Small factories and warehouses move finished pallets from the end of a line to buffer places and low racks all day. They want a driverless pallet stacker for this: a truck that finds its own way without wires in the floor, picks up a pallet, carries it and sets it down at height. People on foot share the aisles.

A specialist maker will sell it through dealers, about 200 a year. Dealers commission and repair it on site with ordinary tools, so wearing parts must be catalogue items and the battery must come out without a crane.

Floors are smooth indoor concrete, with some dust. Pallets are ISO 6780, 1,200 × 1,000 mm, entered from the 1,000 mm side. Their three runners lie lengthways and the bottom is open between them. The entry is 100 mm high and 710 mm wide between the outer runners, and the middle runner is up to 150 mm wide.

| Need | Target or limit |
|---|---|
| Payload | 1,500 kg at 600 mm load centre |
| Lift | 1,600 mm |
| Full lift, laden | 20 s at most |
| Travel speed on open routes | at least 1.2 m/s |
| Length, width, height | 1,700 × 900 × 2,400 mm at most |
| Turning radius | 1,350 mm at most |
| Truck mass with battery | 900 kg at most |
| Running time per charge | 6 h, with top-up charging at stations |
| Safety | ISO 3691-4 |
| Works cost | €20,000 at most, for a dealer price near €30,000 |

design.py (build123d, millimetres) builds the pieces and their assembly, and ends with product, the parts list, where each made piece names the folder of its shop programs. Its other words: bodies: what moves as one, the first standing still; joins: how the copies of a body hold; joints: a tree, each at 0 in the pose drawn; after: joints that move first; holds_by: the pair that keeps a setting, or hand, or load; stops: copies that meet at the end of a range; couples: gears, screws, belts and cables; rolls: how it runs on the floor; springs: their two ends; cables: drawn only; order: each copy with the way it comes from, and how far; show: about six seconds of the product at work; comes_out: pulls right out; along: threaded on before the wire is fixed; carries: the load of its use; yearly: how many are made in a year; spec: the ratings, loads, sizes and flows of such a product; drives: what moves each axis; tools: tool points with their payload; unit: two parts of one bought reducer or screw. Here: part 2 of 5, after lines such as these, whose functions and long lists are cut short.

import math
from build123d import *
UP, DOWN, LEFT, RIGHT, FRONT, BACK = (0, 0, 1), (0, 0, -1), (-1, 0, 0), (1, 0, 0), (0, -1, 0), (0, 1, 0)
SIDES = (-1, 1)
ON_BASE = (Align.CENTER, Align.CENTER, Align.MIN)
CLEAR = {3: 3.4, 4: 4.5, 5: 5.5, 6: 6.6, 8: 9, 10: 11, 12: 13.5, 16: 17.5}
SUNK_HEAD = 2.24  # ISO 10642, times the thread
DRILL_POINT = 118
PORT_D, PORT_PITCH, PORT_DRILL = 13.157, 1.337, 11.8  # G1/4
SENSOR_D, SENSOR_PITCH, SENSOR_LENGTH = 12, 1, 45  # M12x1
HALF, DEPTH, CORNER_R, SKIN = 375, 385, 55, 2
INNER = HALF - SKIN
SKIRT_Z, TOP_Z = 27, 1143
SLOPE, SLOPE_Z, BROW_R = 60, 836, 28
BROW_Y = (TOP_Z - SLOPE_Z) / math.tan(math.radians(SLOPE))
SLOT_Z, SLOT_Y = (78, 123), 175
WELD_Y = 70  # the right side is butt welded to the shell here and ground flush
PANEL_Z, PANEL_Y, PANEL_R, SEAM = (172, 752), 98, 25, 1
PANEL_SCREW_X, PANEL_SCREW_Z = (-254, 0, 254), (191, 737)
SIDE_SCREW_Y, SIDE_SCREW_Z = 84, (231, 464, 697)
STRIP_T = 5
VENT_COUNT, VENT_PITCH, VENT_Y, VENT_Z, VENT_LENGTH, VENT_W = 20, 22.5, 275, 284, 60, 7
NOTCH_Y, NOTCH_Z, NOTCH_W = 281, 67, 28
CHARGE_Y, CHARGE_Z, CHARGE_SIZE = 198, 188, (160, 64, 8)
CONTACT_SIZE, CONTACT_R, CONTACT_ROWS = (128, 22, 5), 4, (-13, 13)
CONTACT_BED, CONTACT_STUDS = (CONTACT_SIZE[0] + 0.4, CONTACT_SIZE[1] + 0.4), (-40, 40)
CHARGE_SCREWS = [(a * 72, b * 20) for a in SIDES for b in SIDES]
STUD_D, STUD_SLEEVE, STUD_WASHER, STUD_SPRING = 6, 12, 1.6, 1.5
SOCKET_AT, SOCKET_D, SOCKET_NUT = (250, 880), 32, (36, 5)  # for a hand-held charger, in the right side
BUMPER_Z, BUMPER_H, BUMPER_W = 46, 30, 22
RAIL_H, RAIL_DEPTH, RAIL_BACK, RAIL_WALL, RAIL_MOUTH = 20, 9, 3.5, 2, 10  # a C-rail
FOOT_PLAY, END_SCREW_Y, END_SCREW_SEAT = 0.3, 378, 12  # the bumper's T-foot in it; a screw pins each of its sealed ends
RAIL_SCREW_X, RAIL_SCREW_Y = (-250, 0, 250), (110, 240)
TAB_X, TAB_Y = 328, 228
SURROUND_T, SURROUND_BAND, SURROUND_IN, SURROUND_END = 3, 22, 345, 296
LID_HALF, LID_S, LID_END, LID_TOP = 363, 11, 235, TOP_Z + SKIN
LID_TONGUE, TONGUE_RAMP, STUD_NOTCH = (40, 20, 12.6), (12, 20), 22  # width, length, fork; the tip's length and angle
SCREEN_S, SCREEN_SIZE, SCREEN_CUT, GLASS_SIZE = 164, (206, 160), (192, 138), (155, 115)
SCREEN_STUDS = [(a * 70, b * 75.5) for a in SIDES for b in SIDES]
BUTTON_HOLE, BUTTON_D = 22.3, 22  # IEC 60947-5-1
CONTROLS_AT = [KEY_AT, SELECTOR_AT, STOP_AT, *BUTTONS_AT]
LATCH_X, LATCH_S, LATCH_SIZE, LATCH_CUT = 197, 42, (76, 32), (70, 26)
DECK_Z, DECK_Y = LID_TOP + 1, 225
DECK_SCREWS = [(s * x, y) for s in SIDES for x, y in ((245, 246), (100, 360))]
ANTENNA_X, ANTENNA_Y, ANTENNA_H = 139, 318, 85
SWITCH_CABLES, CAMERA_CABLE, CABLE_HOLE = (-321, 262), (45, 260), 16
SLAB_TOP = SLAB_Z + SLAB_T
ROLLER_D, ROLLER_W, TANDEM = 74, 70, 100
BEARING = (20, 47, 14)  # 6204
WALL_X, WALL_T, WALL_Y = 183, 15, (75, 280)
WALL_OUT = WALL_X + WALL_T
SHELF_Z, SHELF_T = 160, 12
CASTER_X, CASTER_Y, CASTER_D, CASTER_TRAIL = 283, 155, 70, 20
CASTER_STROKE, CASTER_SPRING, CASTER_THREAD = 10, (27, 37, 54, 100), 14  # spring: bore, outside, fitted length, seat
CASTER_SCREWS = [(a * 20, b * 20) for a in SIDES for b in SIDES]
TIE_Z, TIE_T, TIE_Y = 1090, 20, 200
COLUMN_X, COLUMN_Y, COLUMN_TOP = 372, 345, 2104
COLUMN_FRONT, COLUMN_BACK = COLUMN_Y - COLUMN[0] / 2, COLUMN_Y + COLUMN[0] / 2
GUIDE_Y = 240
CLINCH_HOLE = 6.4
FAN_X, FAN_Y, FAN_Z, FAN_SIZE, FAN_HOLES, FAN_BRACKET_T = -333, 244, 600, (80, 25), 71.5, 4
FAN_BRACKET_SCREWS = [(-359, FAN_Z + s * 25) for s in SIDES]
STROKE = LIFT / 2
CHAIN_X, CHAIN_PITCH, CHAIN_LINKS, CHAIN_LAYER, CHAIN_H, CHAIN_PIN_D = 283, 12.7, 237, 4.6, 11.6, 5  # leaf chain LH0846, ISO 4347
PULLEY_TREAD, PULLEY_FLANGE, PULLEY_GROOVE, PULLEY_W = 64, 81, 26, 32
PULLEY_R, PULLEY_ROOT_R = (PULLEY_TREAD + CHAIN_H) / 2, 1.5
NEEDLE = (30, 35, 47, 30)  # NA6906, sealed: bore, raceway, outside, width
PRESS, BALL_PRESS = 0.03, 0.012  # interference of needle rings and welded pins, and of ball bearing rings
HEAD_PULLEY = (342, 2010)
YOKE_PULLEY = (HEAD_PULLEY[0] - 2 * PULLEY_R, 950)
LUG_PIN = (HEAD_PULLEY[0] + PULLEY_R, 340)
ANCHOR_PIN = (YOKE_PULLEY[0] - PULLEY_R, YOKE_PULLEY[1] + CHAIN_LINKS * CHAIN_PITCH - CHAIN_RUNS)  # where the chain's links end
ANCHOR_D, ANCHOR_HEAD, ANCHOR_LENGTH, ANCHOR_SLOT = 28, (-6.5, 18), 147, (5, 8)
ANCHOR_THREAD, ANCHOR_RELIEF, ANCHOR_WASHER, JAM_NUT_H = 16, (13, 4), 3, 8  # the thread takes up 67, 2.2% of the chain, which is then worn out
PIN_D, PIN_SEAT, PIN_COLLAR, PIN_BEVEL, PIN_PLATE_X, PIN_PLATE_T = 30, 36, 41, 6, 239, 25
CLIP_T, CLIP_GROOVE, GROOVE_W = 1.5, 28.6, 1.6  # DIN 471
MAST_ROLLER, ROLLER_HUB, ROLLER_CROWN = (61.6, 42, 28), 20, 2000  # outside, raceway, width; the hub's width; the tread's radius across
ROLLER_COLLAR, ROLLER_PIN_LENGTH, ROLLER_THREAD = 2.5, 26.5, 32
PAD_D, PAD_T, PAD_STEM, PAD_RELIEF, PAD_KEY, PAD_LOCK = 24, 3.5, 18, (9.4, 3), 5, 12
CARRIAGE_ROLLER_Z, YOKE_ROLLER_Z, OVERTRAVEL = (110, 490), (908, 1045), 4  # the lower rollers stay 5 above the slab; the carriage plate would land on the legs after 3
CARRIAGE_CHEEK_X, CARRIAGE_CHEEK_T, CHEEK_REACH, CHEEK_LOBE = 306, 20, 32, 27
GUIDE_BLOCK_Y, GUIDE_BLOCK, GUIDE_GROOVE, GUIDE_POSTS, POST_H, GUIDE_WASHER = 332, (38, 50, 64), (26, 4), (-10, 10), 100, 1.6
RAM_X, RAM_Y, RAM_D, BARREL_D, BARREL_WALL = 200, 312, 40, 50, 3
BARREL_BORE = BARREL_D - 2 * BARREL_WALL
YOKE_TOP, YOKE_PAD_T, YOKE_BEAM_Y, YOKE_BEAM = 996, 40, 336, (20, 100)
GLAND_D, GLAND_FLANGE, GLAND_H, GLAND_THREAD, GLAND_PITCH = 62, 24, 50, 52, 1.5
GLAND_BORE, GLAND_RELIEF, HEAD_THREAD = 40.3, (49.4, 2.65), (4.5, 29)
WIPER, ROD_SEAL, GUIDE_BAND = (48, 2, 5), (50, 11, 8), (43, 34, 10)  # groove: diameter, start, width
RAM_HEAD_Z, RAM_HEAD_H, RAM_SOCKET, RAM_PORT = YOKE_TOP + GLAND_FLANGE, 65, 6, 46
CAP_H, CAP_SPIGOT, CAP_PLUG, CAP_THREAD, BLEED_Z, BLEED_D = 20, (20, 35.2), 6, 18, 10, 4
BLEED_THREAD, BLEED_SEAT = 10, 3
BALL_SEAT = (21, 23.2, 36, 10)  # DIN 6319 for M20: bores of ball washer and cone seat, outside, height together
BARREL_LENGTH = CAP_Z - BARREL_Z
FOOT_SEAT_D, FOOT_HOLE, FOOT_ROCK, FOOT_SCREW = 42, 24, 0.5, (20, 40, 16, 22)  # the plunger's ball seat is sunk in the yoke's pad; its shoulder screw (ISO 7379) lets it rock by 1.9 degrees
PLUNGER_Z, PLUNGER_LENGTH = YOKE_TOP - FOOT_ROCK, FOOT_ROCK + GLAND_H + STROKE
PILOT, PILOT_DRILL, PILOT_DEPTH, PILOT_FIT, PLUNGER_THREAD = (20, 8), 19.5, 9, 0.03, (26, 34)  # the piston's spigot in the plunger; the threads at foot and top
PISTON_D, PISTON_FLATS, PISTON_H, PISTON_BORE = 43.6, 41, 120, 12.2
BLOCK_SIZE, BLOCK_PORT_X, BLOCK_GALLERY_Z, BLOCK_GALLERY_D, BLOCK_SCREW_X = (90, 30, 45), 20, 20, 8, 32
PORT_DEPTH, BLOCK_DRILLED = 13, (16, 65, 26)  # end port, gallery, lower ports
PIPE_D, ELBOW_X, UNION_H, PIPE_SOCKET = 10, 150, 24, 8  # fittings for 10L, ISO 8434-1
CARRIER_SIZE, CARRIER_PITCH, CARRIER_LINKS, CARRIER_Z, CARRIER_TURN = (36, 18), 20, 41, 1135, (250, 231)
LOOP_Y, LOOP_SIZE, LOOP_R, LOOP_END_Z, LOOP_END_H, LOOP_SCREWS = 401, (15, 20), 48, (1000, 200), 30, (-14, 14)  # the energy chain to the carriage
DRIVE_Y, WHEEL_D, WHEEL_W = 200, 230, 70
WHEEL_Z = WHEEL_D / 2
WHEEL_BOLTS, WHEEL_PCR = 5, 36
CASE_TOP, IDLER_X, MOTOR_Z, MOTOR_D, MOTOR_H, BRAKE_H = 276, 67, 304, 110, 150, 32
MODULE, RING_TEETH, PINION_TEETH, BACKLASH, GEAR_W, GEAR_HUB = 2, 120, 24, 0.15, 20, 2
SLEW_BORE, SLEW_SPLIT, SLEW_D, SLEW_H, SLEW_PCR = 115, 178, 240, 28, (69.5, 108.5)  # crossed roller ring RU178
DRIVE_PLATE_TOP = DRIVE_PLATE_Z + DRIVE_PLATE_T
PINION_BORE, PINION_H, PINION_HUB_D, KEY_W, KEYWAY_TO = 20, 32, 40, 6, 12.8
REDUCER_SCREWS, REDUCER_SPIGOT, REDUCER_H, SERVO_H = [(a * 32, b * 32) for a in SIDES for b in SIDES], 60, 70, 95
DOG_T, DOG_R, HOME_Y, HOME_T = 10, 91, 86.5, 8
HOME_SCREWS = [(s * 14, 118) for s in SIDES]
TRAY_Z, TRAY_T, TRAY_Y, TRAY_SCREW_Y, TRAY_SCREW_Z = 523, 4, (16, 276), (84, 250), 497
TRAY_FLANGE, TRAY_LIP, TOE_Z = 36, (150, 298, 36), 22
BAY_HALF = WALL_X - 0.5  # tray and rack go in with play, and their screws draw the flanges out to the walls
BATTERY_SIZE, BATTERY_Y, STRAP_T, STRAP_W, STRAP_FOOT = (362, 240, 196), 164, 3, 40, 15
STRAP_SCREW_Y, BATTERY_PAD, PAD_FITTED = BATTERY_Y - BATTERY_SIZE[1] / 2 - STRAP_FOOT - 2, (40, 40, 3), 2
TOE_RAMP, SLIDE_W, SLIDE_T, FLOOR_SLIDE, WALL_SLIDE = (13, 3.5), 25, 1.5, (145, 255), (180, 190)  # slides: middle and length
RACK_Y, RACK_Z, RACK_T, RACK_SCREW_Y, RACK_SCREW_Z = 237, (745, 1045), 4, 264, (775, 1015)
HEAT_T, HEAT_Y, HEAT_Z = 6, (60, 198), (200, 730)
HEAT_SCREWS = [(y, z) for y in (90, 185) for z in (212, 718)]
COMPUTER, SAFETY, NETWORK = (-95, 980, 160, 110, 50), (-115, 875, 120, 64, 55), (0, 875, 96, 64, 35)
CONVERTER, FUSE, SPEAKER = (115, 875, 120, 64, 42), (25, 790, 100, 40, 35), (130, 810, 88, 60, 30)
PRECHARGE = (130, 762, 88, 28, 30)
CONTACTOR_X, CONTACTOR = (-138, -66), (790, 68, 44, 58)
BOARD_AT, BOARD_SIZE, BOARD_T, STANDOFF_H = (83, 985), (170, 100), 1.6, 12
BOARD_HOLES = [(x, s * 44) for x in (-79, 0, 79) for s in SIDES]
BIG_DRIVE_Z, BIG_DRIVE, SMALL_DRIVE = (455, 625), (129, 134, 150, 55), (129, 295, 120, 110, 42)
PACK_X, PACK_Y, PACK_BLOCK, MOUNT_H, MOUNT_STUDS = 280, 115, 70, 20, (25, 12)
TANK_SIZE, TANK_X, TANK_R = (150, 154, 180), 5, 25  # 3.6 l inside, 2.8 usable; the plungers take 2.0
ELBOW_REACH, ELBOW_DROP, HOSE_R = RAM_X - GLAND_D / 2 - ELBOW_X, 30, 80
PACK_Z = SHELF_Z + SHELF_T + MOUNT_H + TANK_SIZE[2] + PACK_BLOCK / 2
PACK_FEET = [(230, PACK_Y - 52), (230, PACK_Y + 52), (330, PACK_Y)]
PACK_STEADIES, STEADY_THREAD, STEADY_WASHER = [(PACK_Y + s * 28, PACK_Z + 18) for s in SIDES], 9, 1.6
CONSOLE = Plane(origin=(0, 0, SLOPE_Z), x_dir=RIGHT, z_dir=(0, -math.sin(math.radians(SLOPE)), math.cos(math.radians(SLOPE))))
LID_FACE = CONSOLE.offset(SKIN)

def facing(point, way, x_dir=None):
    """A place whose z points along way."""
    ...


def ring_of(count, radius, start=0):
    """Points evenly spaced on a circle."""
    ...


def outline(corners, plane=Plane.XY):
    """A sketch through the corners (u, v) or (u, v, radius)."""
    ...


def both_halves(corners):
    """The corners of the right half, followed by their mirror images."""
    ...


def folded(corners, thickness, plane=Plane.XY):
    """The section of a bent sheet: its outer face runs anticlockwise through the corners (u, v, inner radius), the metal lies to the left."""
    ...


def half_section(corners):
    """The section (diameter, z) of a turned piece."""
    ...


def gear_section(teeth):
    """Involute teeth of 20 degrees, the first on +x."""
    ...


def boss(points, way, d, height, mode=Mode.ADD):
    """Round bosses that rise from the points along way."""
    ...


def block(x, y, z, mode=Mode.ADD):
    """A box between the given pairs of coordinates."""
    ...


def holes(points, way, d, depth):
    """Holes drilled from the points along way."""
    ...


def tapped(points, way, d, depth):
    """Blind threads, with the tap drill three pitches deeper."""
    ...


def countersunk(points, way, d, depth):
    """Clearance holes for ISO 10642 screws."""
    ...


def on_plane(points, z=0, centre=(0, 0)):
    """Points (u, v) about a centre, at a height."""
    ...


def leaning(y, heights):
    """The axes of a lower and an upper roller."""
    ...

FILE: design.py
def pin_corners(plate, collar, seat, length):
    """A pin that is pressed right through a plate and welded in the bevel behind: spigot, collar, bearing seat and circlip groove."""
    groove, spigot = collar + seat, PIN_SEAT + PRESS
    return [(0, -plate), (spigot - 2 * PIN_BEVEL, -plate), (spigot, PIN_BEVEL - plate), (spigot, 0), (PIN_COLLAR, 0), (PIN_COLLAR, collar), (PIN_D, collar), (PIN_D, groove),
            (CLIP_GROOVE, groove), (CLIP_GROOVE, groove + GROOVE_W), (PIN_D, groove + GROOVE_W), (PIN_D, length - 0.5), (PIN_D - 1, length), (0, length)]


def make_roller_pin():
    with BuildPart() as pin:
        revolve(half_section(pin_corners(CARRIAGE_CHEEK_T, ROLLER_COLLAR, ROLLER_HUB, ROLLER_PIN_LENGTH)), Axis.Z)
        holes([(0, 0, ROLLER_PIN_LENGTH)], DOWN, 12, ROLLER_THREAD)
        holes([(0, 0, ROLLER_PIN_LENGTH - ROLLER_THREAD)], DOWN, 13, CARRIAGE_CHEEK_T)
    return pin.part


def make_side_pad():
    relief, width = PAD_RELIEF
    with BuildPart() as pad:
        revolve(half_section([(0, -PAD_STEM), (relief, -PAD_STEM), (12, 1.3 - PAD_STEM), (12, -width), (relief, -width), (relief, 0), (PAD_D, 0), (PAD_D, PAD_T - 0.5), (PAD_D - 1, PAD_T), (0, PAD_T)]), Axis.Z)
        hexagon(PAD_KEY, -PAD_STEM, PAD_STEM + PAD_T, Mode.SUBTRACT)
    return pad.part


PULLEY_COLLAR = CHAIN_X - NEEDLE[3] / 2 - PIN_PLATE_X - PIN_PLATE_T


def make_pulley_pin():
    with BuildPart() as pin:
        revolve(half_section(pin_corners(PIN_PLATE_T, PULLEY_COLLAR, NEEDLE[3] + 2, PULLEY_COLLAR + NEEDLE[3] + 6)), Axis.Z)
    return pin.part


def make_pulley():
    half, groove, bore = PULLEY_W / 2, PULLEY_GROOVE / 2, NEEDLE[2] - PRESS
    side = [(PULLEY_TREAD, groove, PULLEY_ROOT_R), (PULLEY_FLANGE, groove), (PULLEY_FLANGE, half - 0.5), (PULLEY_FLANGE - 1, half), (bore + 1, half), (bore, half - 0.5)]
    with BuildPart() as pulley:
        revolve(half_section([*[(d, -z, *r) for d, z, *r in reversed(side)], *side]), Axis.Z)
    return pulley.part


def make_chain_anchor():
    (low, high), (relief, width) = ANCHOR_HEAD, ANCHOR_RELIEF
    with BuildPart() as anchor:
        revolve(half_section([(0, low), (ANCHOR_D - 2, low), (ANCHOR_D, low + 1), (ANCHOR_D, high - 2), (ANCHOR_D - 4, high), (relief, high), (relief, high + width), (ANCHOR_THREAD, high + width),
                              (ANCHOR_THREAD, ANCHOR_LENGTH - 1.5), (relief, ANCHOR_LENGTH), (0, ANCHOR_LENGTH)]), Axis.Z)
        for s in SIDES:
            block((s * CHAIN_LAYER - ANCHOR_SLOT[0] / 2, s * CHAIN_LAYER + ANCHOR_SLOT[0] / 2), (-ANCHOR_D, ANCHOR_D), (low, ANCHOR_SLOT[1]), Mode.SUBTRACT)
        holes([(-ANCHOR_D / 2, 0, 0)], RIGHT, CHAIN_PIN_D, ANCHOR_D)
    return anchor.part


def make_chain_guide():
    width, depth, height = GUIDE_BLOCK
    with BuildPart() as guide:
        Box(width, depth, height, align=ON_BASE)
        block((-GUIDE_GROOVE[0] / 2, GUIDE_GROOVE[0] / 2), (-depth / 2, GUIDE_GROOVE[1] - depth / 2), (0, height), Mode.SUBTRACT)
        holes([(x, 0, height) for x in GUIDE_POSTS], DOWN, 7, height)
    return guide.part


# ---- Yoke and cylinders

def make_yoke_beam():
    with BuildPart() as beam:
        block((-PIN_PLATE_X, PIN_PLATE_X), (0, YOKE_BEAM[0]), (-YOKE_BEAM[1], 0))
    return beam.part


def make_yoke_cheek():
    low, back = SLAB_TOP + STROKE + 5, YOKE_BEAM_Y + YOKE_BEAM[0]
    with BuildPart() as cheek:
        extrude(outline([(GUIDE_Y - 30, low, 10), (back, low, 10), (back, YOKE_TOP + 10, 10), (GUIDE_Y + 30, TIE_Z - 15, 10), (GUIDE_Y - 30, TIE_Z - 15, 10)], Plane.YZ), PIN_PLATE_T)
        holes([(0, *at) for at in (YOKE_PULLEY, *leaning(GUIDE_Y, YOKE_ROLLER_Z))], RIGHT, PIN_SEAT, PIN_PLATE_T)
    return cheek.part


def make_yoke_pad():
    with BuildPart() as pad:
        block((-30, PIN_PLATE_X - RAM_X), (RAM_Y - YOKE_BEAM_Y, YOKE_BEAM_Y - RAM_Y), (-YOKE_PAD_T, 0))
        holes([(0, 0, 0)], DOWN, FOOT_HOLE, YOKE_PAD_T)
        holes([(0, 0, 0)], DOWN, FOOT_SEAT_D, BALL_SEAT[3] + FOOT_ROCK)
    return pad.part


def make_barrel():
    with BuildPart() as barrel:
        with BuildSketch():
            Circle(BARREL_D / 2)
            Circle(BARREL_BORE / 2, mode=Mode.SUBTRACT)
        extrude(amount=BARREL_LENGTH)
    return barrel.part


def make_cylinder_cap():
    d, length = CAP_SPIGOT
    with BuildPart() as cap:
        revolve(half_section([(0, -CAP_PLUG), (BARREL_BORE - 2.4, -CAP_PLUG), (BARREL_BORE - 0.4, 1 - CAP_PLUG), (BARREL_BORE - 0.4, 0), (BARREL_D, 0), (BARREL_D, CAP_H), (d, CAP_H), (d, CAP_H + length - 1),
                              (d - 2, CAP_H + length), (0, CAP_H + length)]), Axis.Z)
        tapped([(0, 0, CAP_H + length)], DOWN, 10, CAP_THREAD)
        holes([(0, 0, -CAP_PLUG)], UP, BLEED_D, CAP_PLUG + BLEED_Z)
        tapped([(0, BARREL_D / 2, BLEED_Z)], FRONT, 6, BLEED_THREAD)
        holes([(0, BARREL_D / 2, BLEED_Z)], FRONT, BLEED_SEAT, BARREL_D / 2 + BLEED_SEAT)
    return cap.part


def make_cylinder_head():
    (start, end), socket, floor = HEAD_THREAD, BARREL_D + 0.2, RAM_HEAD_H - RAM_SOCKET
    with BuildPart() as head:
        revolve(half_section([(GLAND_THREAD + 2, 0), (GLAND_D, 0), (GLAND_D, RAM_HEAD_H - 2), (GLAND_D - 4, RAM_HEAD_H), (socket, RAM_HEAD_H), (socket, floor), (BARREL_BORE, floor),
                              (BARREL_BORE, end + 4), (GLAND_THREAD + 0.6, end + 4), (GLAND_THREAD + 0.6, end), (GLAND_THREAD, end), (GLAND_THREAD, start),
                              (GLAND_THREAD + 0.6, start), (GLAND_THREAD + 0.6, 0.7)]), Axis.Z)
        holes([(GLAND_D / 2, 0, RAM_PORT)], LEFT, PORT_D, 14)
    return head.part


def make_gland():
    relief, width = GLAND_RELIEF
    grooves = [c for d, z, w in (GUIDE_BAND, ROD_SEAL, WIPER) for c in ((GLAND_BORE, z + w), (d, z + w), (d, z), (GLAND_BORE, z))]
    with BuildPart() as gland:
        revolve(half_section([(GLAND_BORE, 0), (GLAND_D - 1, 0), (GLAND_D, 0.5), (GLAND_D, GLAND_FLANGE), (relief, GLAND_FLANGE), (relief, GLAND_FLANGE + width), (GLAND_THREAD, GLAND_FLANGE + width),
                              (GLAND_THREAD, GLAND_H - 1.2), (GLAND_THREAD - 2.4, GLAND_H), (GLAND_BORE + 0.3, GLAND_H), (GLAND_BORE, GLAND_H - 0.5), *grooves]), Axis.Z)
        holes([(0, s * 27.5, 0) for s in SIDES], UP, 4, 6)
    return gland.part


def make_plunger():
    """Both ends are ground square to the rod, and the top is reamed for the piston's spigot. The gland and its seals go over its foot on a fitting cone."""
    with BuildPart() as plunger:
        Cylinder(RAM_D / 2, PLUNGER_LENGTH, align=ON_BASE)
        tapped([(0, 0, 0)], UP, FOOT_SCREW[2], PLUNGER_THREAD[0])
        tapped([(0, 0, PLUNGER_LENGTH)], DOWN, 12, PLUNGER_THREAD[1])
        holes([(0, 0, PLUNGER_LENGTH)], DOWN, PILOT[0], PILOT_DEPTH)
        with Locations(facing((0, 0, PLUNGER_LENGTH - PILOT_DEPTH), DOWN)):
            Cone(PILOT_DRILL / 2, 0, PILOT_DRILL / 2 / math.tan(math.radians(DRILL_POINT / 2)), align=ON_BASE, mode=Mode.SUBTRACT)
    return plunger.part


def make_piston():
    """It ends the stroke, and is so long that the plunger is then still guided over 130; the oil passes its flats. Its spigot centres it on the plunger."""
    pilot, length = PILOT[0] - PILOT_FIT, PILOT[1]
    with BuildPart() as piston:
        with BuildSketch():
            RegularPolygon(PISTON_FLATS / 2, 6, major_radius=False)
            Circle(PISTON_D / 2, mode=Mode.INTERSECT)
        extrude(amount=PISTON_H)
        revolve(half_section([(0, -length), (pilot - 1.6, -length), (pilot, 0.8 - length), (pilot, 0), (0, 0)]), Axis.Z)
        holes([(0, 0, -length)], UP, PISTON_BORE, PISTON_H + length)
    return piston.part


def make_distribution_block():
    length, width, height = BLOCK_SIZE
    ports = [(s * BLOCK_PORT_X, 0, 0) for s in SIDES]
    with BuildPart() as body:
        Box(length, width, height, align=ON_BASE)
        for d, depth in ((PORT_D, PORT_DEPTH), (PORT_DRILL, BLOCK_DRILLED[0]), (BLOCK_GALLERY_D, BLOCK_DRILLED[1])):
            holes([(length / 2, 0, BLOCK_GALLERY_Z)], LEFT, d, depth)
        holes(ports, UP, PORT_D, PORT_DEPTH)
        holes(ports, UP, PORT_DRILL, BLOCK_DRILLED[2])
        tapped([(s * BLOCK_SCREW_X, 0, height) for s in SIDES], DOWN, 6, 12)
    return body.part


# ---- Steering

def make_ring_gear():
    with BuildPart() as gear:
        extrude(gear_section(RING_TEETH), GEAR_W)
        boss([(0, 0, GEAR_W)], UP, SLEW_SPLIT - 8, GEAR_HUB)
        holes([(0, 0, 0)], UP, SLEW_BORE + 0.05, GEAR_W + GEAR_HUB)
        chamfer(gear.edges(Select.LAST).filter_by(GeomType.CIRCLE).sort_by(Axis.Z)[0], 1)
        holes(on_plane(ring_of(6, SLEW_PCR[0])), UP, CLEAR[8], GEAR_W + GEAR_HUB)
    return gear.part


def make_pinion():
    with BuildPart() as pinion:
        extrude(gear_section(PINION_TEETH), GEAR_W + 1)
        boss([(0, 0, 0)], UP, PINION_HUB_D, PINION_H)
        holes([(0, 0, 0)], UP, PINION_BORE, PINION_H)
        block((0, KEYWAY_TO), (-KEY_W / 2, KEY_W / 2), (0, PINION_H), Mode.SUBTRACT)
    return pinion.part


def make_steering_dog():
    with BuildPart() as dog:
        with BuildSketch():
            Circle(81)
            Circle(SLEW_BORE / 2 + 1, mode=Mode.SUBTRACT)
            Polygon((0, 0), (85, 85), (-85, 85), align=None, mode=Mode.INTERSECT)
            Polygon((-12, 70), (12, 70), (12, DOG_R - 1), (-12, DOG_R - 1), align=None)
        extrude(amount=DOG_T)
        holes(on_plane(ring_of(6, SLEW_PCR[0])[1:3]), UP, CLEAR[8], DOG_T)
    return dog.part


def make_home_bracket():
    with BuildPart() as bracket:
        extrude(outline(both_halves([(11, HOME_Y - 9, 4), (24, 108, 4), (24, 128, 4)])), HOME_T)
        holes([(0, HOME_Y, 0)], UP, SENSOR_D, HOME_T)
        holes(on_plane(HOME_SCREWS), UP, CLEAR[6], HOME_T)
    return bracket.part


# ---- Trays and plates

def make_battery_tray():
    half, back, height = TRAY_LIP
    with BuildPart() as tray:
        extrude(folded([(BAY_HALF, -TRAY_FLANGE), (BAY_HALF, 0, 4), (-BAY_HALF, 0, 4), (-BAY_HALF, -TRAY_FLANGE)], TRAY_T, Plane.XZ.offset(-TRAY_Y[0])), TRAY_Y[0] - TRAY_Y[1])
        extrude(folded([(TRAY_Y[1], -TRAY_T), (back, -TRAY_T, 4), (back, height)], TRAY_T, Plane.YZ), half, both=True)
        block((-STRAP_W / 2 - 2, STRAP_W / 2 + 2), (back - TRAY_T, back), (TOE_Z - STRAP_T - TOE_RAMP[1] - 2.5, TOE_Z), Mode.SUBTRACT)
        for s in SIDES:
            holes([(s * BAY_HALF, y, TRAY_SCREW_Z - TRAY_Z) for y in TRAY_SCREW_Y], (-s, 0, 0), CLEAR[6], TRAY_T)
        holes([(0, STRAP_SCREW_Y, 0)], DOWN, CLEAR[6], TRAY_T)
    return tray.part


def make_battery_strap():
    """Its toe ramps under the tray's lip, so strap and battery slide out by the service panel, onto a trolley, after one screw."""
    half, top = BATTERY_SIZE[1] / 2 + STRAP_T + 0.5, SLIDE_T + BATTERY_SIZE[2] + PAD_FITTED + STRAP_T
    toe = BATTERY_SIZE[1] / 2 + STRAP_FOOT + 11
    with BuildPart() as strap:
        extrude(folded([(toe + TOE_RAMP[0] - 8, TOE_Z - TOE_RAMP[1]), (toe - 8, TOE_Z, 3), (half, TOE_Z, 3), (half, top, 3), (-half, top, 3), (-half, STRAP_T, 3), (-toe, STRAP_T)], STRAP_T, Plane.YZ), STRAP_W / 2, both=True)
        holes([(0, STRAP_SCREW_Y - BATTERY_Y, 0)], UP, CLEAR[6], STRAP_T)
    return strap.part


def ears(u, z, width):
    """Where the two screws of a cased unit stand."""
    return [(u + s * (width / 2 - 6), z) for s in SIDES]


RACK_UNITS = [COMPUTER, SAFETY, NETWORK, CONVERTER, FUSE, SPEAKER, PRECHARGE, *[(x, *CONTACTOR) for x in CONTACTOR_X]]
RACK_UNIT_SCREWS = [p for unit in RACK_UNITS for p in ears(*unit[:3])]
DRIVE_UNIT_SCREWS = [p for unit in (*[(BIG_DRIVE[0], z, BIG_DRIVE[1]) for z in BIG_DRIVE_Z], SMALL_DRIVE) for p in ears(*unit[:3])]


def make_controller_rack():
    flange = WALL_Y[1] - 2 - RACK_Y
    with BuildPart() as rack:
        extrude(folded([(-BAY_HALF, flange), (-BAY_HALF, 0, 4), (BAY_HALF, 0, 4), (BAY_HALF, flange)], RACK_T, Plane.XY.offset(RACK_Z[0])), RACK_Z[1] - RACK_Z[0])
        for s in SIDES:
            holes([(s * BAY_HALF, RACK_SCREW_Y - RACK_Y, z) for z in RACK_SCREW_Z], (-s, 0, 0), CLEAR[6], RACK_T)
        holes([(x, 0, z) for x, z in RACK_UNIT_SCREWS], BACK, 4, RACK_T)
        holes([(BOARD_AT[0] + x, 0, BOARD_AT[1] + z) for x, z in BOARD_HOLES], BACK, 4.2, RACK_T)
    return rack.part


def make_heat_plate():
    with BuildPart() as plate:
        extrude(outline([(HEAT_Y[0], HEAT_Z[0], 6), (HEAT_Y[1], HEAT_Z[0], 6), (HEAT_Y[1], HEAT_Z[1], 6), (HEAT_Y[0], HEAT_Z[1], 6)], Plane.YZ), HEAT_T)
        holes([(0, y, z) for y, z in HEAT_SCREWS], RIGHT, CLEAR[6], HEAT_T)
        holes([(0, y, z) for y, z in DRIVE_UNIT_SCREWS], RIGHT, 4, HEAT_T)
    return plate.part


FAN_SCREWS = [(FAN_Y + a * FAN_HOLES / 2, FAN_Z + b * FAN_HOLES / 2) for a in SIDES for b in SIDES]


def make_fan_bracket():
    with BuildPart() as bracket:
        extrude(folded([(FAN_X + FAN_BRACKET_T, FAN_Y - 45), (FAN_X + FAN_BRACKET_T, COLUMN_FRONT, 4), (3 - COLUMN_X, COLUMN_FRONT)], FAN_BRACKET_T, Plane.XY.offset(FAN_Z)), 45, both=True)
        holes([(FAN_X, FAN_Y, FAN_Z)], RIGHT, FAN_SIZE[0] - 6, FAN_BRACKET_T)
        holes([(FAN_X, y, z) for y, z in FAN_SCREWS], RIGHT, 4, FAN_BRACKET_T)
        holes([(x, COLUMN_FRONT, z) for x, z in FAN_BRACKET_SCREWS], FRONT, CLEAR[5], FAN_BRACKET_T)
    return bracket.part


def make_interface_board():
    with BuildPart() as board:
        with BuildSketch():
            Rectangle(*BOARD_SIZE)
            with Locations(*BOARD_HOLES):
                Circle(1.6, mode=Mode.SUBTRACT)
        extrude(amount=BOARD_T)
    return board.part


# ---- Body shell and console

def wrap_corners(grow, end):
    """The way round the body's front, grow outside its skin."""
    return [(-HALF - grow, end), (-HALF - grow, -grow, CORNER_R - SKIN), (HALF + grow, -grow, CORNER_R - SKIN), (HALF + grow, end)]


def panel_side(inset):
    low, high = PANEL_Z[0] + inset, PANEL_Z[1] - inset
    return outline([(-5, low), (PANEL_Y - inset, low, PANEL_R - inset), (PANEL_Y - inset, high, PANEL_R - inset), (-5, high)], Plane.YZ)


def panel_screw_holes():
    holes([(x, 0, z) for x in PANEL_SCREW_X for z in PANEL_SCREW_Z], BACK, CLEAR[5], SKIN)
    for s in SIDES:
        holes([(s * HALF, SIDE_SCREW_Y, z) for z in SIDE_SCREW_Z], (-s, 0, 0), CLEAR[5], SKIN)


def body_room():
    """The room inside the shell."""
    with BuildPart() as room:
        extrude(outline(both_halves([(INNER, SKIN, CORNER_R - SKIN), (INNER, DEPTH)]), Plane.XY.offset(SKIRT_Z)), TOP_Z - SKIRT_Z)
        extrude(outline([(0, 0), (DEPTH, 0), (DEPTH, TOP_Z), (BROW_Y, TOP_Z, BROW_R), (0, SLOPE_Z)], Plane.YZ), HALF, both=True, mode=Mode.INTERSECT)
    return room.part

def body_skin():
    walls = [f for f in body_room().faces() if abs(f.normal_at().Z) < 0.01 and f.normal_at().Y < 0.5]
    with BuildPart() as shell:
        for wall in walls:
            thicken(wall, SKIN)
        extrude(panel_side(0), HALF, both=True, mode=Mode.SUBTRACT)
        block((-HALF, HALF), (0, SLOT_Y), SLOT_Z, Mode.SUBTRACT)
        with BuildSketch(Plane.YZ):
            with Locations(*[(VENT_Y, VENT_Z + k * VENT_PITCH) for k in range(VENT_COUNT)]):
                SlotOverall(VENT_LENGTH, VENT_W, rotation=-45)
        extrude(amount=HALF, both=True, mode=Mode.SUBTRACT)
        with BuildSketch(Plane.YZ):
            with Locations((CHARGE_Y, CHARGE_Z)):
                RectangleRounded(CHARGE_SIZE[0] + 1, CHARGE_SIZE[1] + 1, 0.5)
            with Locations((NOTCH_Y, NOTCH_Z)):
                SlotOverall(NOTCH_W, 11)
        extrude(amount=-HALF, mode=Mode.SUBTRACT)
        holes([(x, 0, BUMPER_Z) for x in RAIL_SCREW_X], BACK, CLEAR[5], SKIN)
        for s in SIDES:
            holes([(s * HALF, y, BUMPER_Z) for y in (*RAIL_SCREW_Y, END_SCREW_Y)], (-s, 0, 0), CLEAR[5], SKIN)
    return shell.part


def make_body_shell():
    with BuildPart() as shell:
        add(body_skin())
        block((0, HALF), (WELD_Y, DEPTH), (0, TOP_Z), Mode.SUBTRACT)
    return shell.part


def make_right_side():
    with BuildPart() as side:
        add(body_skin())
        block((0, HALF), (WELD_Y, DEPTH), (0, TOP_Z), Mode.INTERSECT)
        holes([(HALF, *SOCKET_AT)], LEFT, SOCKET_D + 0.5, SKIN)
    return side.part


def make_service_panel():
    with BuildPart() as panel:
        extrude(folded(wrap_corners(0, PANEL_Y), SKIN), PANEL_Z[1])
        extrude(panel_side(SEAM), HALF + 1, both=True, mode=Mode.INTERSECT)
        panel_screw_holes()
    return panel.part


def make_front_strip():
    with BuildPart() as strip:
        block((-300, 300), (0, STRIP_T), (-8, 35))
        holes([(x, 0, 0) for x in PANEL_SCREW_X], BACK, 5, STRIP_T)
    return strip.part


def make_side_strip():
    with BuildPart() as strip:
        block((0, STRIP_T), (-12, 28), (SIDE_SCREW_Z[0] - 13, SIDE_SCREW_Z[-1] + 13))
        holes([(0, 0, z) for z in SIDE_SCREW_Z], RIGHT, 5, STRIP_T)
    return strip.part


def make_shell_tab():
    with BuildPart() as tab:
        extrude(outline([(-12, -22, 5), (INNER - TAB_X, -22), (INNER - TAB_X, 22), (-12, 22, 5)]), STRIP_T)
        holes([(0, 0, 0)], UP, CLEAR[6], STRIP_T)
    return tab.part


def console_corners(half, start, radius):
    """What lies outside the two lower corners of a plate on the console's slope: the body's round corners, seen aslant."""
    tall = radius / math.cos(math.radians(SLOPE))
    with BuildSketch(CONSOLE) as corners:
        for s in SIDES:
            Polygon((s * (half - radius), start - 5), (s * (half + 5), start - 5), (s * (half + 5), start + tall), (s * (half - radius), start + tall), align=None)
        with Locations(*[(s * (half - radius), start + tall) for s in SIDES]):
            Ellipse(radius, tall, mode=Mode.SUBTRACT)
    return corners.sketch


def make_console_surround():
    start = SKIN / math.cos(math.radians(SLOPE))
    low = CONSOLE.from_local_coords((0, start))
    with BuildPart() as surround:
        extrude(folded([(SURROUND_END, TOP_Z), (BROW_Y, TOP_Z, BROW_R - SURROUND_T), (low.Y, low.Z)], SURROUND_T, Plane.YZ), INNER, both=True)
        extrude(console_corners(INNER, start, CORNER_R - SKIN), 5, both=True, mode=Mode.SUBTRACT)
        extrude(outline(both_halves([(SURROUND_IN, SURROUND_BAND, 75), (SURROUND_IN, 500)]), CONSOLE), 150, both=True, mode=Mode.SUBTRACT)
    return surround.part


def make_console_lid():
    low = LID_FACE.from_local_coords((0, LID_S))
    brow = BROW_Y - SKIN * math.tan(math.radians(SLOPE / 2))
    (width, length, fork), (ramp, angle) = LID_TONGUE, TONGUE_RAMP
    tip = LID_END + length
    with BuildPart() as lid:
        extrude(folded([(tip, LID_TOP - ramp * math.tan(math.radians(angle))), (tip - ramp, LID_TOP, 2), (brow, LID_TOP, BROW_R), (low.Y, low.Z)], SKIN, Plane.YZ), LID_HALF, both=True)
        extrude(console_corners(LID_HALF, LID_S, 46), 5, both=True, mode=Mode.SUBTRACT)
        # Two forked tongues, their tips turned down, lead the lid under the deck and straddle its front spacers; notches let the chain anchors rise
        with BuildSketch(Plane.XY.offset(LID_TOP)):
            with Locations((0, LID_END + length)):
                Rectangle(2 * HALF, 2 * length)
            with Locations(*[(x, LID_END + length) for x, y in DECK_SCREWS[::2]]):
                Rectangle(width, 2 * length, mode=Mode.SUBTRACT)
                Rectangle(fork, 2 * length)
            with Locations(*[(s * CHAIN_X, ANCHOR_PIN[0]) for s in SIDES]):
                RectangleRounded(STUD_NOTCH, STUD_NOTCH, 3)
        extrude(amount=-ramp, mode=Mode.SUBTRACT)
        with BuildSketch(CONSOLE):
            with Locations((0, SCREEN_S)):
                RectangleRounded(*SCREEN_CUT, 1)
                with Locations(*SCREEN_STUDS):
                    Circle(CLEAR[4] / 2)
            with Locations(*CONTROLS_AT):
                Circle(BUTTON_HOLE / 2)
            with Locations(*[(s * LATCH_X, LATCH_S) for s in SIDES]):
                RectangleRounded(*LATCH_CUT, 1)
        extrude(amount=SKIN, mode=Mode.SUBTRACT)
    return lid.part


def make_deck():
    with BuildPart() as deck:
        extrude(outline(both_halves([(LID_HALF, DECK_Y, 3), (LID_HALF, COLUMN_FRONT - 5, 3), (240, COLUMN_FRONT - 5, 3), (240, 260, 6), (153, 260, 6), (153, DEPTH, 3)])), SKIN)
        holes(on_plane(DECK_SCREWS), UP, CLEAR[6], SKIN)
        holes([(*SWITCH_CABLES, 0)], UP, CABLE_HOLE, SKIN)
        holes([(s * CHAIN_X, ANCHOR_PIN[0], 0) for s in SIDES], UP, STUD_NOTCH, SKIN)
        holes([(s * ANTENNA_X, ANTENNA_Y, 0) for s in SIDES], UP, 12.5, SKIN)
    return deck.part


RAIL_SECTION = [(u, v) for v, u in both_halves([(RAIL_H / 2, 0), (RAIL_H / 2, RAIL_DEPTH), (RAIL_MOUTH / 2, RAIL_DEPTH), (RAIL_MOUTH / 2, RAIL_DEPTH - RAIL_WALL),
                                                (RAIL_H / 2 - RAIL_WALL, RAIL_DEPTH - RAIL_WALL), (RAIL_H / 2 - RAIL_WALL, RAIL_BACK)])]


def round_the_skirt(corners):
    """Sweeps a section (out from the shell, up) round the body's sides and front."""
    with BuildLine() as way:
        FilletPolyline(*[c[:2] for c in wrap_corners(0, DEPTH)], radius=CORNER_R)
    sweep(outline(corners, Plane(origin=(-HALF, DEPTH, 0), x_dir=LEFT, z_dir=BACK)), way.line)


def make_bumper_rail():
    """Its lips lie 2.7 over each side of the bumper's foot; the screws go in through its mouth."""
    with BuildPart() as rail:
        round_the_skirt(RAIL_SECTION)
        countersunk([(x, -RAIL_BACK, 0) for x in RAIL_SCREW_X], BACK, 4, RAIL_BACK)
        for s in SIDES:
            countersunk([(s * (HALF + RAIL_BACK), y, 0) for y in RAIL_SCREW_Y], (-s, 0, 0), 4, RAIL_BACK)
            holes([(s * (HALF + RAIL_BACK), END_SCREW_Y, 0)], (-s, 0, 0), CLEAR[4], RAIL_BACK)
    return rail.part


def make_charge_backing():
    with BuildPart() as backing:
        with BuildSketch():
            RectangleRounded(CHARGE_SIZE[0] + 10, CHARGE_SIZE[1] + 24, 4)
            RectangleRounded(116, 52, 6, mode=Mode.SUBTRACT)
        extrude(amount=-STRIP_T)
        holes(on_plane(CHARGE_SCREWS), DOWN, 4, STRIP_T)
    return backing.part


def make_charge_block():
    with BuildPart() as body:
        Box(*CHARGE_SIZE, align=ON_BASE)
        with BuildSketch(Plane.XY.offset(CHARGE_SIZE[2])):
            with Locations(*[(0, v) for v in CONTACT_ROWS]):
                RectangleRounded(*CONTACT_BED, CONTACT_R)
        extrude(amount=-CONTACT_SIZE[2], mode=Mode.SUBTRACT)
        holes([(u, v, 0) for u in CONTACT_STUDS for v in CONTACT_ROWS], UP, STUD_SLEEVE + 0.2, CHARGE_SIZE[2])
        countersunk(on_plane(CHARGE_SCREWS, CHARGE_SIZE[2]), DOWN, 4, CHARGE_SIZE[2])
    return body.part


def make_charge_strip():
    with BuildPart() as strip:
        with BuildSketch():
            RectangleRounded(*CONTACT_SIZE[:2], CONTACT_R)
        extrude(amount=-CONTACT_SIZE[2])
        countersunk([(u, 0, 0) for u in CONTACT_STUDS], DOWN, STUD_D, CONTACT_SIZE[2])
    return strip.part


# ---- Standard parts

KEY_FLATS = {3: 2.5, 4: 3, 5: 4, 6: 5, 8: 6, 10: 8, 12: 10}
NUT = {4: (7, 3.2), 6: (10, 5.2), 16: (24, 14.8)}
LOCK_NUT = {6: (10, 5.2, 7), 8: (13, 6.8, 9.2)}  # ISO 7040: flats, height of the hexagon, height


def hexagon(flats, z, height, mode=Mode.ADD):
    with BuildSketch(Plane.XY.offset(z)) as section:
        RegularPolygon(flats / 2, 6, major_radius=False)
    extrude(section.sketch, height, mode=mode)


def make_cap_screw(d, length):
    head = {3: 5.5, 4: 7, 5: 8.5, 6: 10, 8: 13, 10: 16, 12: 18}[d]
    with BuildPart() as screw:
        revolve(half_section([(0, -length), (d, -length), (d, 0), (head, 0), (head, d), (0, d)]), Axis.Z)
        hexagon(KEY_FLATS[d], d / 2, d, Mode.SUBTRACT)
    return screw.part


def make_button_screw(d, length):
    head, high = {4: 7.6, 5: 9.5, 6: 10.5, 8: 14, 10: 17.5}[d], 0.55 * d
    with BuildPart() as screw:
        revolve(half_section([(0, -length), (d, -length), (d, 0), (head, 0), (head, 0.2 * high), (0.8 * head, 0.7 * high), (0.5 * head, high), (0, high)]), Axis.Z)
        hexagon(0.6 * d, 0.3 * high, d, Mode.SUBTRACT)
    return screw.part


def make_sunk_screw(d, length):
    with BuildPart() as screw:
        revolve(half_section([(0, -length), (d, -length), (d, (1 - SUNK_HEAD) * d / 2), (SUNK_HEAD * d, 0), (0, 0)]), Axis.Z)
        hexagon(0.6 * d, -0.4 * d, d, Mode.SUBTRACT)
    return screw.part


def make_shoulder_screw():
    """The end of its shoulder is at z = 0."""
    shoulder, length, d, thread = FOOT_SCREW
    with BuildPart() as screw:
        revolve(half_section([(0, -thread), (d, -thread), (d, 0), (shoulder, 0), (shoulder, length), (30, length), (30, length + 14), (0, length + 14)]), Axis.Z)
        hexagon(10, length + 7, 7, Mode.SUBTRACT)
    return screw.part


def make_nut(d, flats, height):
    with BuildPart() as nut:
        hexagon(flats, 0, height)
        holes([(0, 0, 0)], UP, d, height)
    return nut.part


def make_ring(bore, outside, height, start=0):
    """Washers, bushes, bearing rings and seals of plain section."""
    with BuildPart() as ring:
        revolve(half_section([(bore, start), (outside, start), (outside, start + height), (bore, start + height)]), Axis.Z)
    return ring.part


def make_mast_roller():
    outside, raceway, width = MAST_ROLLER
    bore, edge, end = raceway / 2 + 0.05, outside / 2 - width ** 2 / (8 * ROLLER_CROWN), ROLLER_COLLAR + width
    with BuildPart() as roller:
        with BuildSketch(Plane.XZ):
            with BuildLine():
                ThreePointArc((edge, ROLLER_COLLAR), (outside / 2, ROLLER_COLLAR + width / 2), (edge, end))
                Polyline((edge, end), (bore, end), (bore, ROLLER_COLLAR), (edge, ROLLER_COLLAR))
            make_face()
        revolve(axis=Axis.Z)
    return roller.part


def make_circlip():
    with BuildPart() as clip:
        with BuildSketch():
            with Locations((0, -0.6)):
                Circle(PIN_D / 2 + 2.8)
            Circle(CLIP_GROOVE / 2, mode=Mode.SUBTRACT)
            Rectangle(2, PIN_D, align=(Align.CENTER, Align.MIN), mode=Mode.SUBTRACT)
        extrude(amount=CLIP_T)
    return clip.part


def make_lock_nut(d):
    flats, body, height = LOCK_NUT[d]
    with BuildPart() as nut:
        hexagon(flats, 0, body)
        boss([(0, 0, 0)], UP, flats - 0.6, height)
        holes([(0, 0, 0)], UP, d, height)
    return nut.part


def make_battery_pad():
    with BuildPart() as pad:
        Box(*BATTERY_PAD, align=(Align.CENTER, Align.CENTER, Align.MAX))
    return pad.part


def make_slide_strip(length):
    with BuildPart() as strip:
        Box(SLIDE_W, length, SLIDE_T, align=ON_BASE)
    return strip.part


def make_set_screw(d, length):
    with BuildPart() as screw:
        Cylinder(d / 2, length, align=(Align.CENTER, Align.CENTER, Align.MAX))
        hexagon(d / 2, -0.4 * d, d, Mode.SUBTRACT)
    return screw.part


SEAT_CONE = [(BALL_SEAT[1], 5.8), (BALL_SEAT[2], 2.4)]


def make_ball_washer():
    bore, wide, outside, height = BALL_SEAT
    with BuildPart() as washer:
        revolve(half_section([(bore, 0), (outside, 0), *SEAT_CONE[::-1], (bore, SEAT_CONE[0][1])]), Axis.Z)
    return washer.part


def make_cone_seat():
    bore, wide, outside, height = BALL_SEAT
    with BuildPart() as seat:
        revolve(half_section([*SEAT_CONE, (outside, height), (wide, height)]), Axis.Z)
    return seat.part


def make_loop_end(reach):
    """An end link of the energy chain, whose middle stands reach off its flange."""
    height, width = LOOP_SIZE
    with BuildPart() as end:
        block((-20, 20), (0, 3), (0, LOOP_END_H))
        block((-height / 2, height / 2), (0, reach + width / 2), (0, LOOP_END_H))
        block((2.5 - height / 2, height / 2 - 2.5), (reach + 3 - width / 2, reach + width / 2 - 3), (0, LOOP_END_H), Mode.SUBTRACT)
        holes([(x, 0, LOOP_END_H / 2) for x in LOOP_SCREWS], BACK, CLEAR[4], 3)
    return end.part


def make_clinch_nut():
    with BuildPart() as nut:
        revolve(half_section([(5, -2.2), (CLINCH_HOLE + 0.06, -2.2), (CLINCH_HOLE + 0.06, 0), (8.7, 0), (8.7, 2.8), (5, 2.8)]), Axis.Z)
    return nut.part


def make_e_clip():
    with BuildPart() as clip:
        with BuildSketch():
            Circle(4.5)
            Circle(2, mode=Mode.SUBTRACT)
            Polygon((0, -1.67), (5, -1.67), (5, 1.67), (0, 1.67), align=None, mode=Mode.SUBTRACT)
        extrude(amount=0.7)
    return clip.part


def make_chain_pin(grip):
    with BuildPart() as pin:
        revolve(half_section([(0, -1.5), (8, -1.5), (8, 0), (CHAIN_PIN_D, 0), (CHAIN_PIN_D, grip), (4, grip), (4, grip + 0.75), (CHAIN_PIN_D, grip + 0.75), (CHAIN_PIN_D, grip + 2.5), (0, grip + 2.5)]), Axis.Z)
    return pin.part


def make_spacer(d, flats, height):
    with BuildPart() as spacer:
        hexagon(flats, 0, height)
        boss([(0, 0, 0)], DOWN, d, 1.5 * d)
        holes([(0, 0, height)], DOWN, d, 3 * d)
    return spacer.part


def make_grommet(grip, hole=CABLE_HOLE):
    with BuildPart() as grommet:
        revolve(half_section([(hole - 4, -2), (hole + 5, -2, 1), (hole + 5, 0), (hole, 0), (hole, grip), (hole + 1.5, grip), (hole - 1, grip + 5), (hole - 4, grip + 5)]), Axis.Z)
    return grommet.part


def make_o_ring():
    with BuildPart() as ring:
        Torus(GLAND_RELIEF[0] / 2 + 0.8, 1)
    return ring.part


def make_rod_seal():
    d, lips = ROD_SEAL[0], ROD_SEAL[2] - 0.3
    with BuildPart() as seal:
        revolve(half_section([(RAM_D + 0.3, 0), (d, 0), (d + 0.5, lips), (d - 3, lips), ((d + RAM_D) / 2, 3), (RAM_D + 3, lips), (RAM_D - 1.1, lips)]), Axis.Z)
    return seal.part


def chain_links():
    (head_y, head_z), (yoke_y, yoke_z) = HEAD_PULLEY, YOKE_PULLEY
    with BuildLine(Plane.YZ) as way:
        Line(LUG_PIN, (head_y + PULLEY_R, head_z))
        CenterArc(HEAD_PULLEY, PULLEY_R, 0, 180)
        Line((head_y - PULLEY_R, head_z), (yoke_y + PULLEY_R, yoke_z))
        CenterArc(YOKE_PULLEY, PULLEY_R, 0, -180)
        Line((yoke_y - PULLEY_R, yoke_z), ANCHOR_PIN)
    path = way.wire()
    count, pitch = CHAIN_LINKS, CHAIN_PITCH
    pins = sorted([[path.position_at(k / count) for k in ks] for ks in (range(count + 1), range(count, -1, -1))], key=lambda p: p[0].Z)[0]
    plates = {}
    for eye in (-1, 0, 1):
        with BuildPart() as plate:
            with BuildSketch(Plane.YZ):
                Rectangle(pitch, 7)
                with Locations((-pitch / 2, 0), (pitch / 2, 0)):
                    Circle(CHAIN_H / 2)
            extrude(amount=CHAIN_LAYER / 2, both=True)
            if eye:
                holes([(-CHAIN_LAYER, eye * pitch / 2, 0)], RIGHT, CHAIN_PIN_D, 2 * CHAIN_LAYER)
        plates[eye] = plate.part
    return [Pos((a + b) / 2 + Vector(layer * CHAIN_LAYER, 0, 0)) * Rot(math.degrees(math.atan2(b.Z - a.Z, b.Y - a.Y)), 0, 0) * plates[(k == count - 1) - (k == 0)]
            for k, (a, b) in enumerate(zip(pins, pins[1:])) for layer in ((-1, 1), (-2, 0, 2))[k % 2]]


def in_loop(link):
    return link.position.Y < HEAD_PULLEY[0] and link.position.Z < YOKE_PULLEY[1]


def make_lift_chain():
    """The chain's runs, which keep their place in the mast."""
    return Compound([link for link in chain_links() if not in_loop(link)])


def make_chain_loop():
    """The same chain's loop, which goes down with the yoke's pulley."""
    return Compound([link for link in chain_links() if in_loop(link)])


def make_cable_carrier():
    """Its back lies on x = 0, against the barrel."""
    width, depth = CARRIER_SIZE
    with BuildPart() as carrier:
        block((0, depth), (-width / 2, width / 2), (0, CARRIER_LINKS * CARRIER_PITCH))
        block((2, depth - 2), (3 - width / 2, width / 2 - 3), (0, CARRIER_LINKS * CARRIER_PITCH), Mode.SUBTRACT)
        with Locations(*[(depth, 0, k * CARRIER_PITCH) for k in range(2, CARRIER_LINKS - 1)]):
            Box(9, width, 4, mode=Mode.SUBTRACT)
    return carrier.part


def make_cable_tie():
    radius, reach, half = BARREL_D / 2, BARREL_D / 2 + CARRIER_SIZE[1], CARRIER_SIZE[0] / 2
    with BuildPart() as tie:
        with BuildSketch():
            for grow, mode in ((1.2, Mode.ADD), (0, Mode.SUBTRACT)):
                Circle(radius + grow, mode=mode)
                Polygon((4, -radius + 0.33 - grow), (reach + grow, -half - grow), (reach + grow, half + grow), (4, radius - 0.33 + grow), align=None, mode=mode)
        extrude(amount=5)
    return tie.part


def make_load_roller():
    bore, half = BEARING[1] - BALL_PRESS, ROLLER_W / 2
    side = [(ROLLER_D, half - 3), (ROLLER_D - 6, half), (bore, half), (bore, half - BEARING[2]), (bore - 5, half - BEARING[2])]
    with BuildPart() as roller:
        revolve(half_section([*[(d, -z) for d, z in reversed(side)], *side]), Axis.Z)
    return roller.part


def make_caster_head():
    low, stop = 82 + CASTER_STROKE, 134 + CASTER_STROKE
    bore, outside, length, seat = CASTER_SPRING
    with BuildPart() as head:
        revolve(half_section([(48.1, low), (62, low), (62, SHELF_Z - 16), (76, SHELF_Z - 16), (76, SHELF_Z), (0, SHELF_Z), (0, seat + length), (outside + 1, seat + length), (outside + 1, stop),
                              (52.2, stop), (52.2, 128), (48.1, 128)]), Axis.Z)
        holes(on_plane(CASTER_SCREWS, SHELF_Z), DOWN, 8, CASTER_THREAD)
    return head.part


def make_caster_plunger():
    """It slides in the head against the spring, and carries the swivel's bearing."""
    bore, outside, length, seat = CASTER_SPRING
    with BuildPart() as plunger:
        revolve(half_section([(20.1, 82), (48, 82), (48, 128), (52, 128), (52, 134), (outside + 1, 134), (outside + 1, seat), (0, seat), (0, 96.1), (32.2, 96.1), (32.2, 89.9), (20.1, 89.9)]), Axis.Z)
    return plunger.part


def make_caster_swivel():
    with BuildPart() as swivel:
        revolve(half_section([(0, 73), (56, 73), (56, 81.9), (20, 81.9), (20, 90), (32, 90), (32, 96), (0, 96)]), Axis.Z)
        extrude(outline([(-20, 74), (CASTER_TRAIL - 14, 20, 8), (CASTER_TRAIL + 14, 20, 8), (CASTER_TRAIL + 6, 74)], Plane.YZ), 11, both=True)
        holes([(-11, CASTER_TRAIL, CASTER_D / 2)], RIGHT, 12.1, 22)
    return swivel.part


def make_caster_wheel():
    side = [(12, 11.1), (CASTER_D - 4, 11.1), (CASTER_D, 13), (CASTER_D, 30), (CASTER_D - 4, 32), (0, 32)]
    with BuildPart() as wheel:
        revolve(half_section([*[(d, -z) for d, z in reversed(side)], *side]), Axis.Z)
    return wheel.part



def output_shaft(play=0, mode=Mode.ADD):
    boss([(20, 0, WHEEL_Z)], RIGHT, 40 + 2 * play, 38 + play, mode)
    boss([(47 - play, 0, WHEEL_Z)], RIGHT, 104 + 2 * play, 12 + 2 * play, mode)


def idler_shaft(play=0, mode=Mode.ADD):
    boss([(IDLER_X, 0, WHEEL_Z + 38 - play)], UP, 14 + 2 * play, 100, mode)
    boss([(IDLER_X, 0, 242 - play)], UP, 103 + 2 * play, 14 + 2 * play, mode)


def rotor_shaft(play=0, mode=Mode.ADD):
    boss([(0, 0, 242 - play)], UP, 30 + 2 * play, 14 + 2 * play, mode)
    boss([(0, 0, 250)], UP, 19 + 2 * play, MOTOR_Z + MOTOR_H + BRAKE_H + 8 - 250 + play, mode)
    boss([(0, 0, MOTOR_Z + 25 - play)], UP, 62 + 8 * play, MOTOR_H - 50 + 2 * play, mode)
    boss([(0, 0, MOTOR_Z + MOTOR_H + 6 - play)], UP, 76 + 2 * play, 6 + 2 * play, mode)


def make_gearbox_case():
    with BuildPart() as case:
        boss([(40, 0, WHEEL_Z)], RIGHT, 124, 66)
        boss([(22, 0, WHEEL_Z)], RIGHT, 100, 18)
        extrude(outline([(42, -36, 8), (100, -36, 16), (100, 36, 16), (42, 36, 8)], Plane.XY.offset(WHEEL_Z)), 125)
        boss([(0, 0, 236)], UP, 170, CASE_TOP - 236)
        boss([(IDLER_X, 0, 236)], UP, 116, CASE_TOP - 236)
        boss([(0, 0, CASE_TOP)], UP, SLEW_BORE, MOTOR_Z - CASE_TOP)
        for shaft in (output_shaft, idler_shaft, rotor_shaft):
            shaft(0.1, Mode.SUBTRACT)
        holes(on_plane(ring_of(6, SLEW_PCR[0]), CASE_TOP), DOWN, 8, 17)
    return case.part


def make_gearbox_output():
    with BuildPart() as output:
        output_shaft()
        boss([(10, 0, WHEEL_Z)], RIGHT, 96, 11)
        boss([(2, 0, WHEEL_Z)], RIGHT, 50, 8)
        holes([(10, y, WHEEL_Z + z) for y, z in ring_of(WHEEL_BOLTS, WHEEL_PCR)], RIGHT, 10, 11)
    return output.part


def make_gearbox_idler():
    with BuildPart() as idler:
        idler_shaft()
    return idler.part


def make_traction_rotor():
    with BuildPart() as rotor:
        rotor_shaft()
    return rotor.part


def make_traction_stator():
    with BuildPart() as stator:
        boss([(0, 0, MOTOR_Z)], UP, MOTOR_D, MOTOR_H)
        rotor_shaft(0.1, Mode.SUBTRACT)
    return stator.part


def make_traction_brake():
    with BuildPart() as brake:
        boss([(0, 0, MOTOR_Z + MOTOR_H)], UP, 92, BRAKE_H)
        rotor_shaft(0.1, Mode.SUBTRACT)
    return brake.part


def make_traction_encoder():
    with BuildPart() as encoder:
        boss([(0, 0, MOTOR_Z + MOTOR_H + BRAKE_H)], UP, 58, 20)
        rotor_shaft(0.1, Mode.SUBTRACT)
    return encoder.part


def make_drive_wheel():
    half = WHEEL_W / 2
    with BuildPart() as wheel:
        revolve(half_section([(50.1, 0), (165, 0), (172, -half), (WHEEL_D, -half, 6), (WHEEL_D, half, 6), (172, half), (165, 10), (50.1, 10)]), Axis.Z)
        holes(on_plane(ring_of(WHEEL_BOLTS, WHEEL_PCR)), UP, CLEAR[10], 10)
    return wheel.part


def raceway(play):
    return [(SLEW_SPLIT + play, 0), (SLEW_SPLIT + play, 7), (SLEW_SPLIT + 14 + play, SLEW_H / 2), (SLEW_SPLIT + play, SLEW_H - 7)]


def make_slew_inner_ring():
    with BuildPart() as ring:
        revolve(half_section([(SLEW_BORE, 0), *raceway(0), (SLEW_SPLIT, SLEW_H - 1), (SLEW_BORE + 50, SLEW_H - 1), (SLEW_BORE + 50, SLEW_H + 1), (SLEW_BORE, SLEW_H + 1)]), Axis.Z)
        holes(on_plane(ring_of(6, SLEW_PCR[0])), UP, CLEAR[8], SLEW_H + 1)
    return ring.part


def make_slew_outer_ring():
    with BuildPart() as ring:
        revolve(half_section([(SLEW_D, SLEW_H), (SLEW_D, 0), *raceway(0.2), (SLEW_SPLIT + 0.2, SLEW_H)]), Axis.Z)
        holes(on_plane(ring_of(6, SLEW_PCR[1])), UP, 8, SLEW_H)
    return ring.part


def reducer_output(play=0, mode=Mode.ADD):
    boss([(0, 0, CASE_TOP + PINION_H - DRIVE_PLATE_TOP)], UP, 25 + 2 * play, DRIVE_PLATE_TOP - CASE_TOP - PINION_H + 20, mode)
    boss([(0, 0, 15 - play)], UP, 52 + 2 * play, 35 + 2 * play, mode)


def servo_rotor(play=0, mode=Mode.ADD):
    boss([(0, 0, 35 - play)], UP, 14 + 2 * play, REDUCER_H + SERVO_H - 49 + 2 * play, mode)
    boss([(0, 0, REDUCER_H + 12 - play)], UP, 32 + 8 * play, SERVO_H - 45 + 2 * play, mode)


def make_steering_reducer():
    with BuildPart() as reducer:
        with BuildSketch():
            RectangleRounded(80, 80, 6)
        extrude(amount=10)
        boss([(0, 0, 0)], UP, 70, REDUCER_H)
        boss([(0, 0, 0)], DOWN, REDUCER_SPIGOT, 10)
        reducer_output(0.1, Mode.SUBTRACT)
        servo_rotor(0.1, Mode.SUBTRACT)
        holes(on_plane(REDUCER_SCREWS), UP, CLEAR[6], 10)
    return reducer.part


def make_steering_output():
    end = CASE_TOP + 1 - DRIVE_PLATE_TOP
    with BuildPart() as output:
        reducer_output()
        servo_rotor(0.1, Mode.SUBTRACT)
        boss([(0, 0, end)], UP, PINION_BORE, PINION_H)
        block((0, KEYWAY_TO - 0.3), (-KEY_W / 2, KEY_W / 2), (end + 3, end + PINION_H - 4))
        holes([(0, 0, end)], UP, 6, 18)
    return output.part


def make_steering_stator():
    with BuildPart() as stator:
        with BuildSketch(Plane.XY.offset(REDUCER_H)):
            RectangleRounded(60, 60, 12)
        extrude(amount=SERVO_H)
        servo_rotor(0.1, Mode.SUBTRACT)
    return stator.part


def make_steering_rotor():
    with BuildPart() as rotor:
        servo_rotor()
    return rotor.part


# ---- Hydraulics

PACK_FOOT_HOLES = on_plane(PACK_FEET, -PACK_BLOCK / 2 - TANK_SIZE[2], (-PACK_X, -PACK_Y))
PACK_SIDE_HOLES = [(WALL_OUT + MOUNT_H - PACK_X, y - PACK_Y, z - PACK_Z) for y, z in PACK_STEADIES]


def make_power_pack():
    face, half = WALL_OUT + MOUNT_H - PACK_X, PACK_BLOCK / 2
    with BuildPart() as pack:
        block((face, 55), (-55, 55), (-half, half))
        with BuildSketch(Plane.XY.offset(-half)):
            with Locations((TANK_X, 0)):
                RectangleRounded(*TANK_SIZE[:2], TANK_R)
        extrude(amount=-TANK_SIZE[2])
        boss([(66, -40, -half)], UP, 20, 14)
        revolve(half_section([(0, half), (108, half), (114, 45), (114, 235, 12), (0, 235)]), Axis.Z)
        boss([(25, -55, 0)], FRONT, 36, 40)
        boss([(-25, -55, 0)], FRONT, 19, 14)
        boss([(s * 25, 0, 235) for s in SIDES], UP, 12, 14)
        holes(PACK_FOOT_HOLES, UP, 8, 16)
        holes(PACK_SIDE_HOLES, RIGHT, 8, 16)
    return pack.part


def make_rubber_mount():
    with BuildPart() as mount:
        boss([(0, 0, 0)], UP, 30, MOUNT_H)
        boss([(0, 0, -MOUNT_STUDS[0])], UP, 8, MOUNT_H + sum(MOUNT_STUDS))
    return mount.part


def make_pack_steady():
    with BuildPart() as mount:
        boss([(0, 0, 0)], UP, 30, MOUNT_H)
        boss([(0, 0, MOUNT_H)], UP, 8, MOUNT_STUDS[1])
        holes([(0, 0, 0)], UP, 8, STEADY_THREAD)
    return mount.part


def make_elbow():
    """At a cylinder it has the burst valve in its stud. The origin is the port's mouth."""
    reach = ELBOW_REACH
    with BuildPart() as valve:
        boss([(-8, 0, 0)], RIGHT, PORT_D, 20)
        block((reach - 9, reach + 9), (-9, 9), (-14, 9))
        with BuildSketch(Plane.XY.offset(-14)):
            with Locations((reach, 0)):
                RegularPolygon(9.5, 6, major_radius=False)
        extrude(amount=14 - ELBOW_DROP)
        holes([(reach, 0, -ELBOW_DROP)], UP, PIPE_D, PIPE_SOCKET)
        holes([(reach, 0, -ELBOW_DROP)], UP, 7, ELBOW_DROP + 3.5)
        holes([(-8, 0, 0)], RIGHT, 6, reach + 8)
    return valve.part
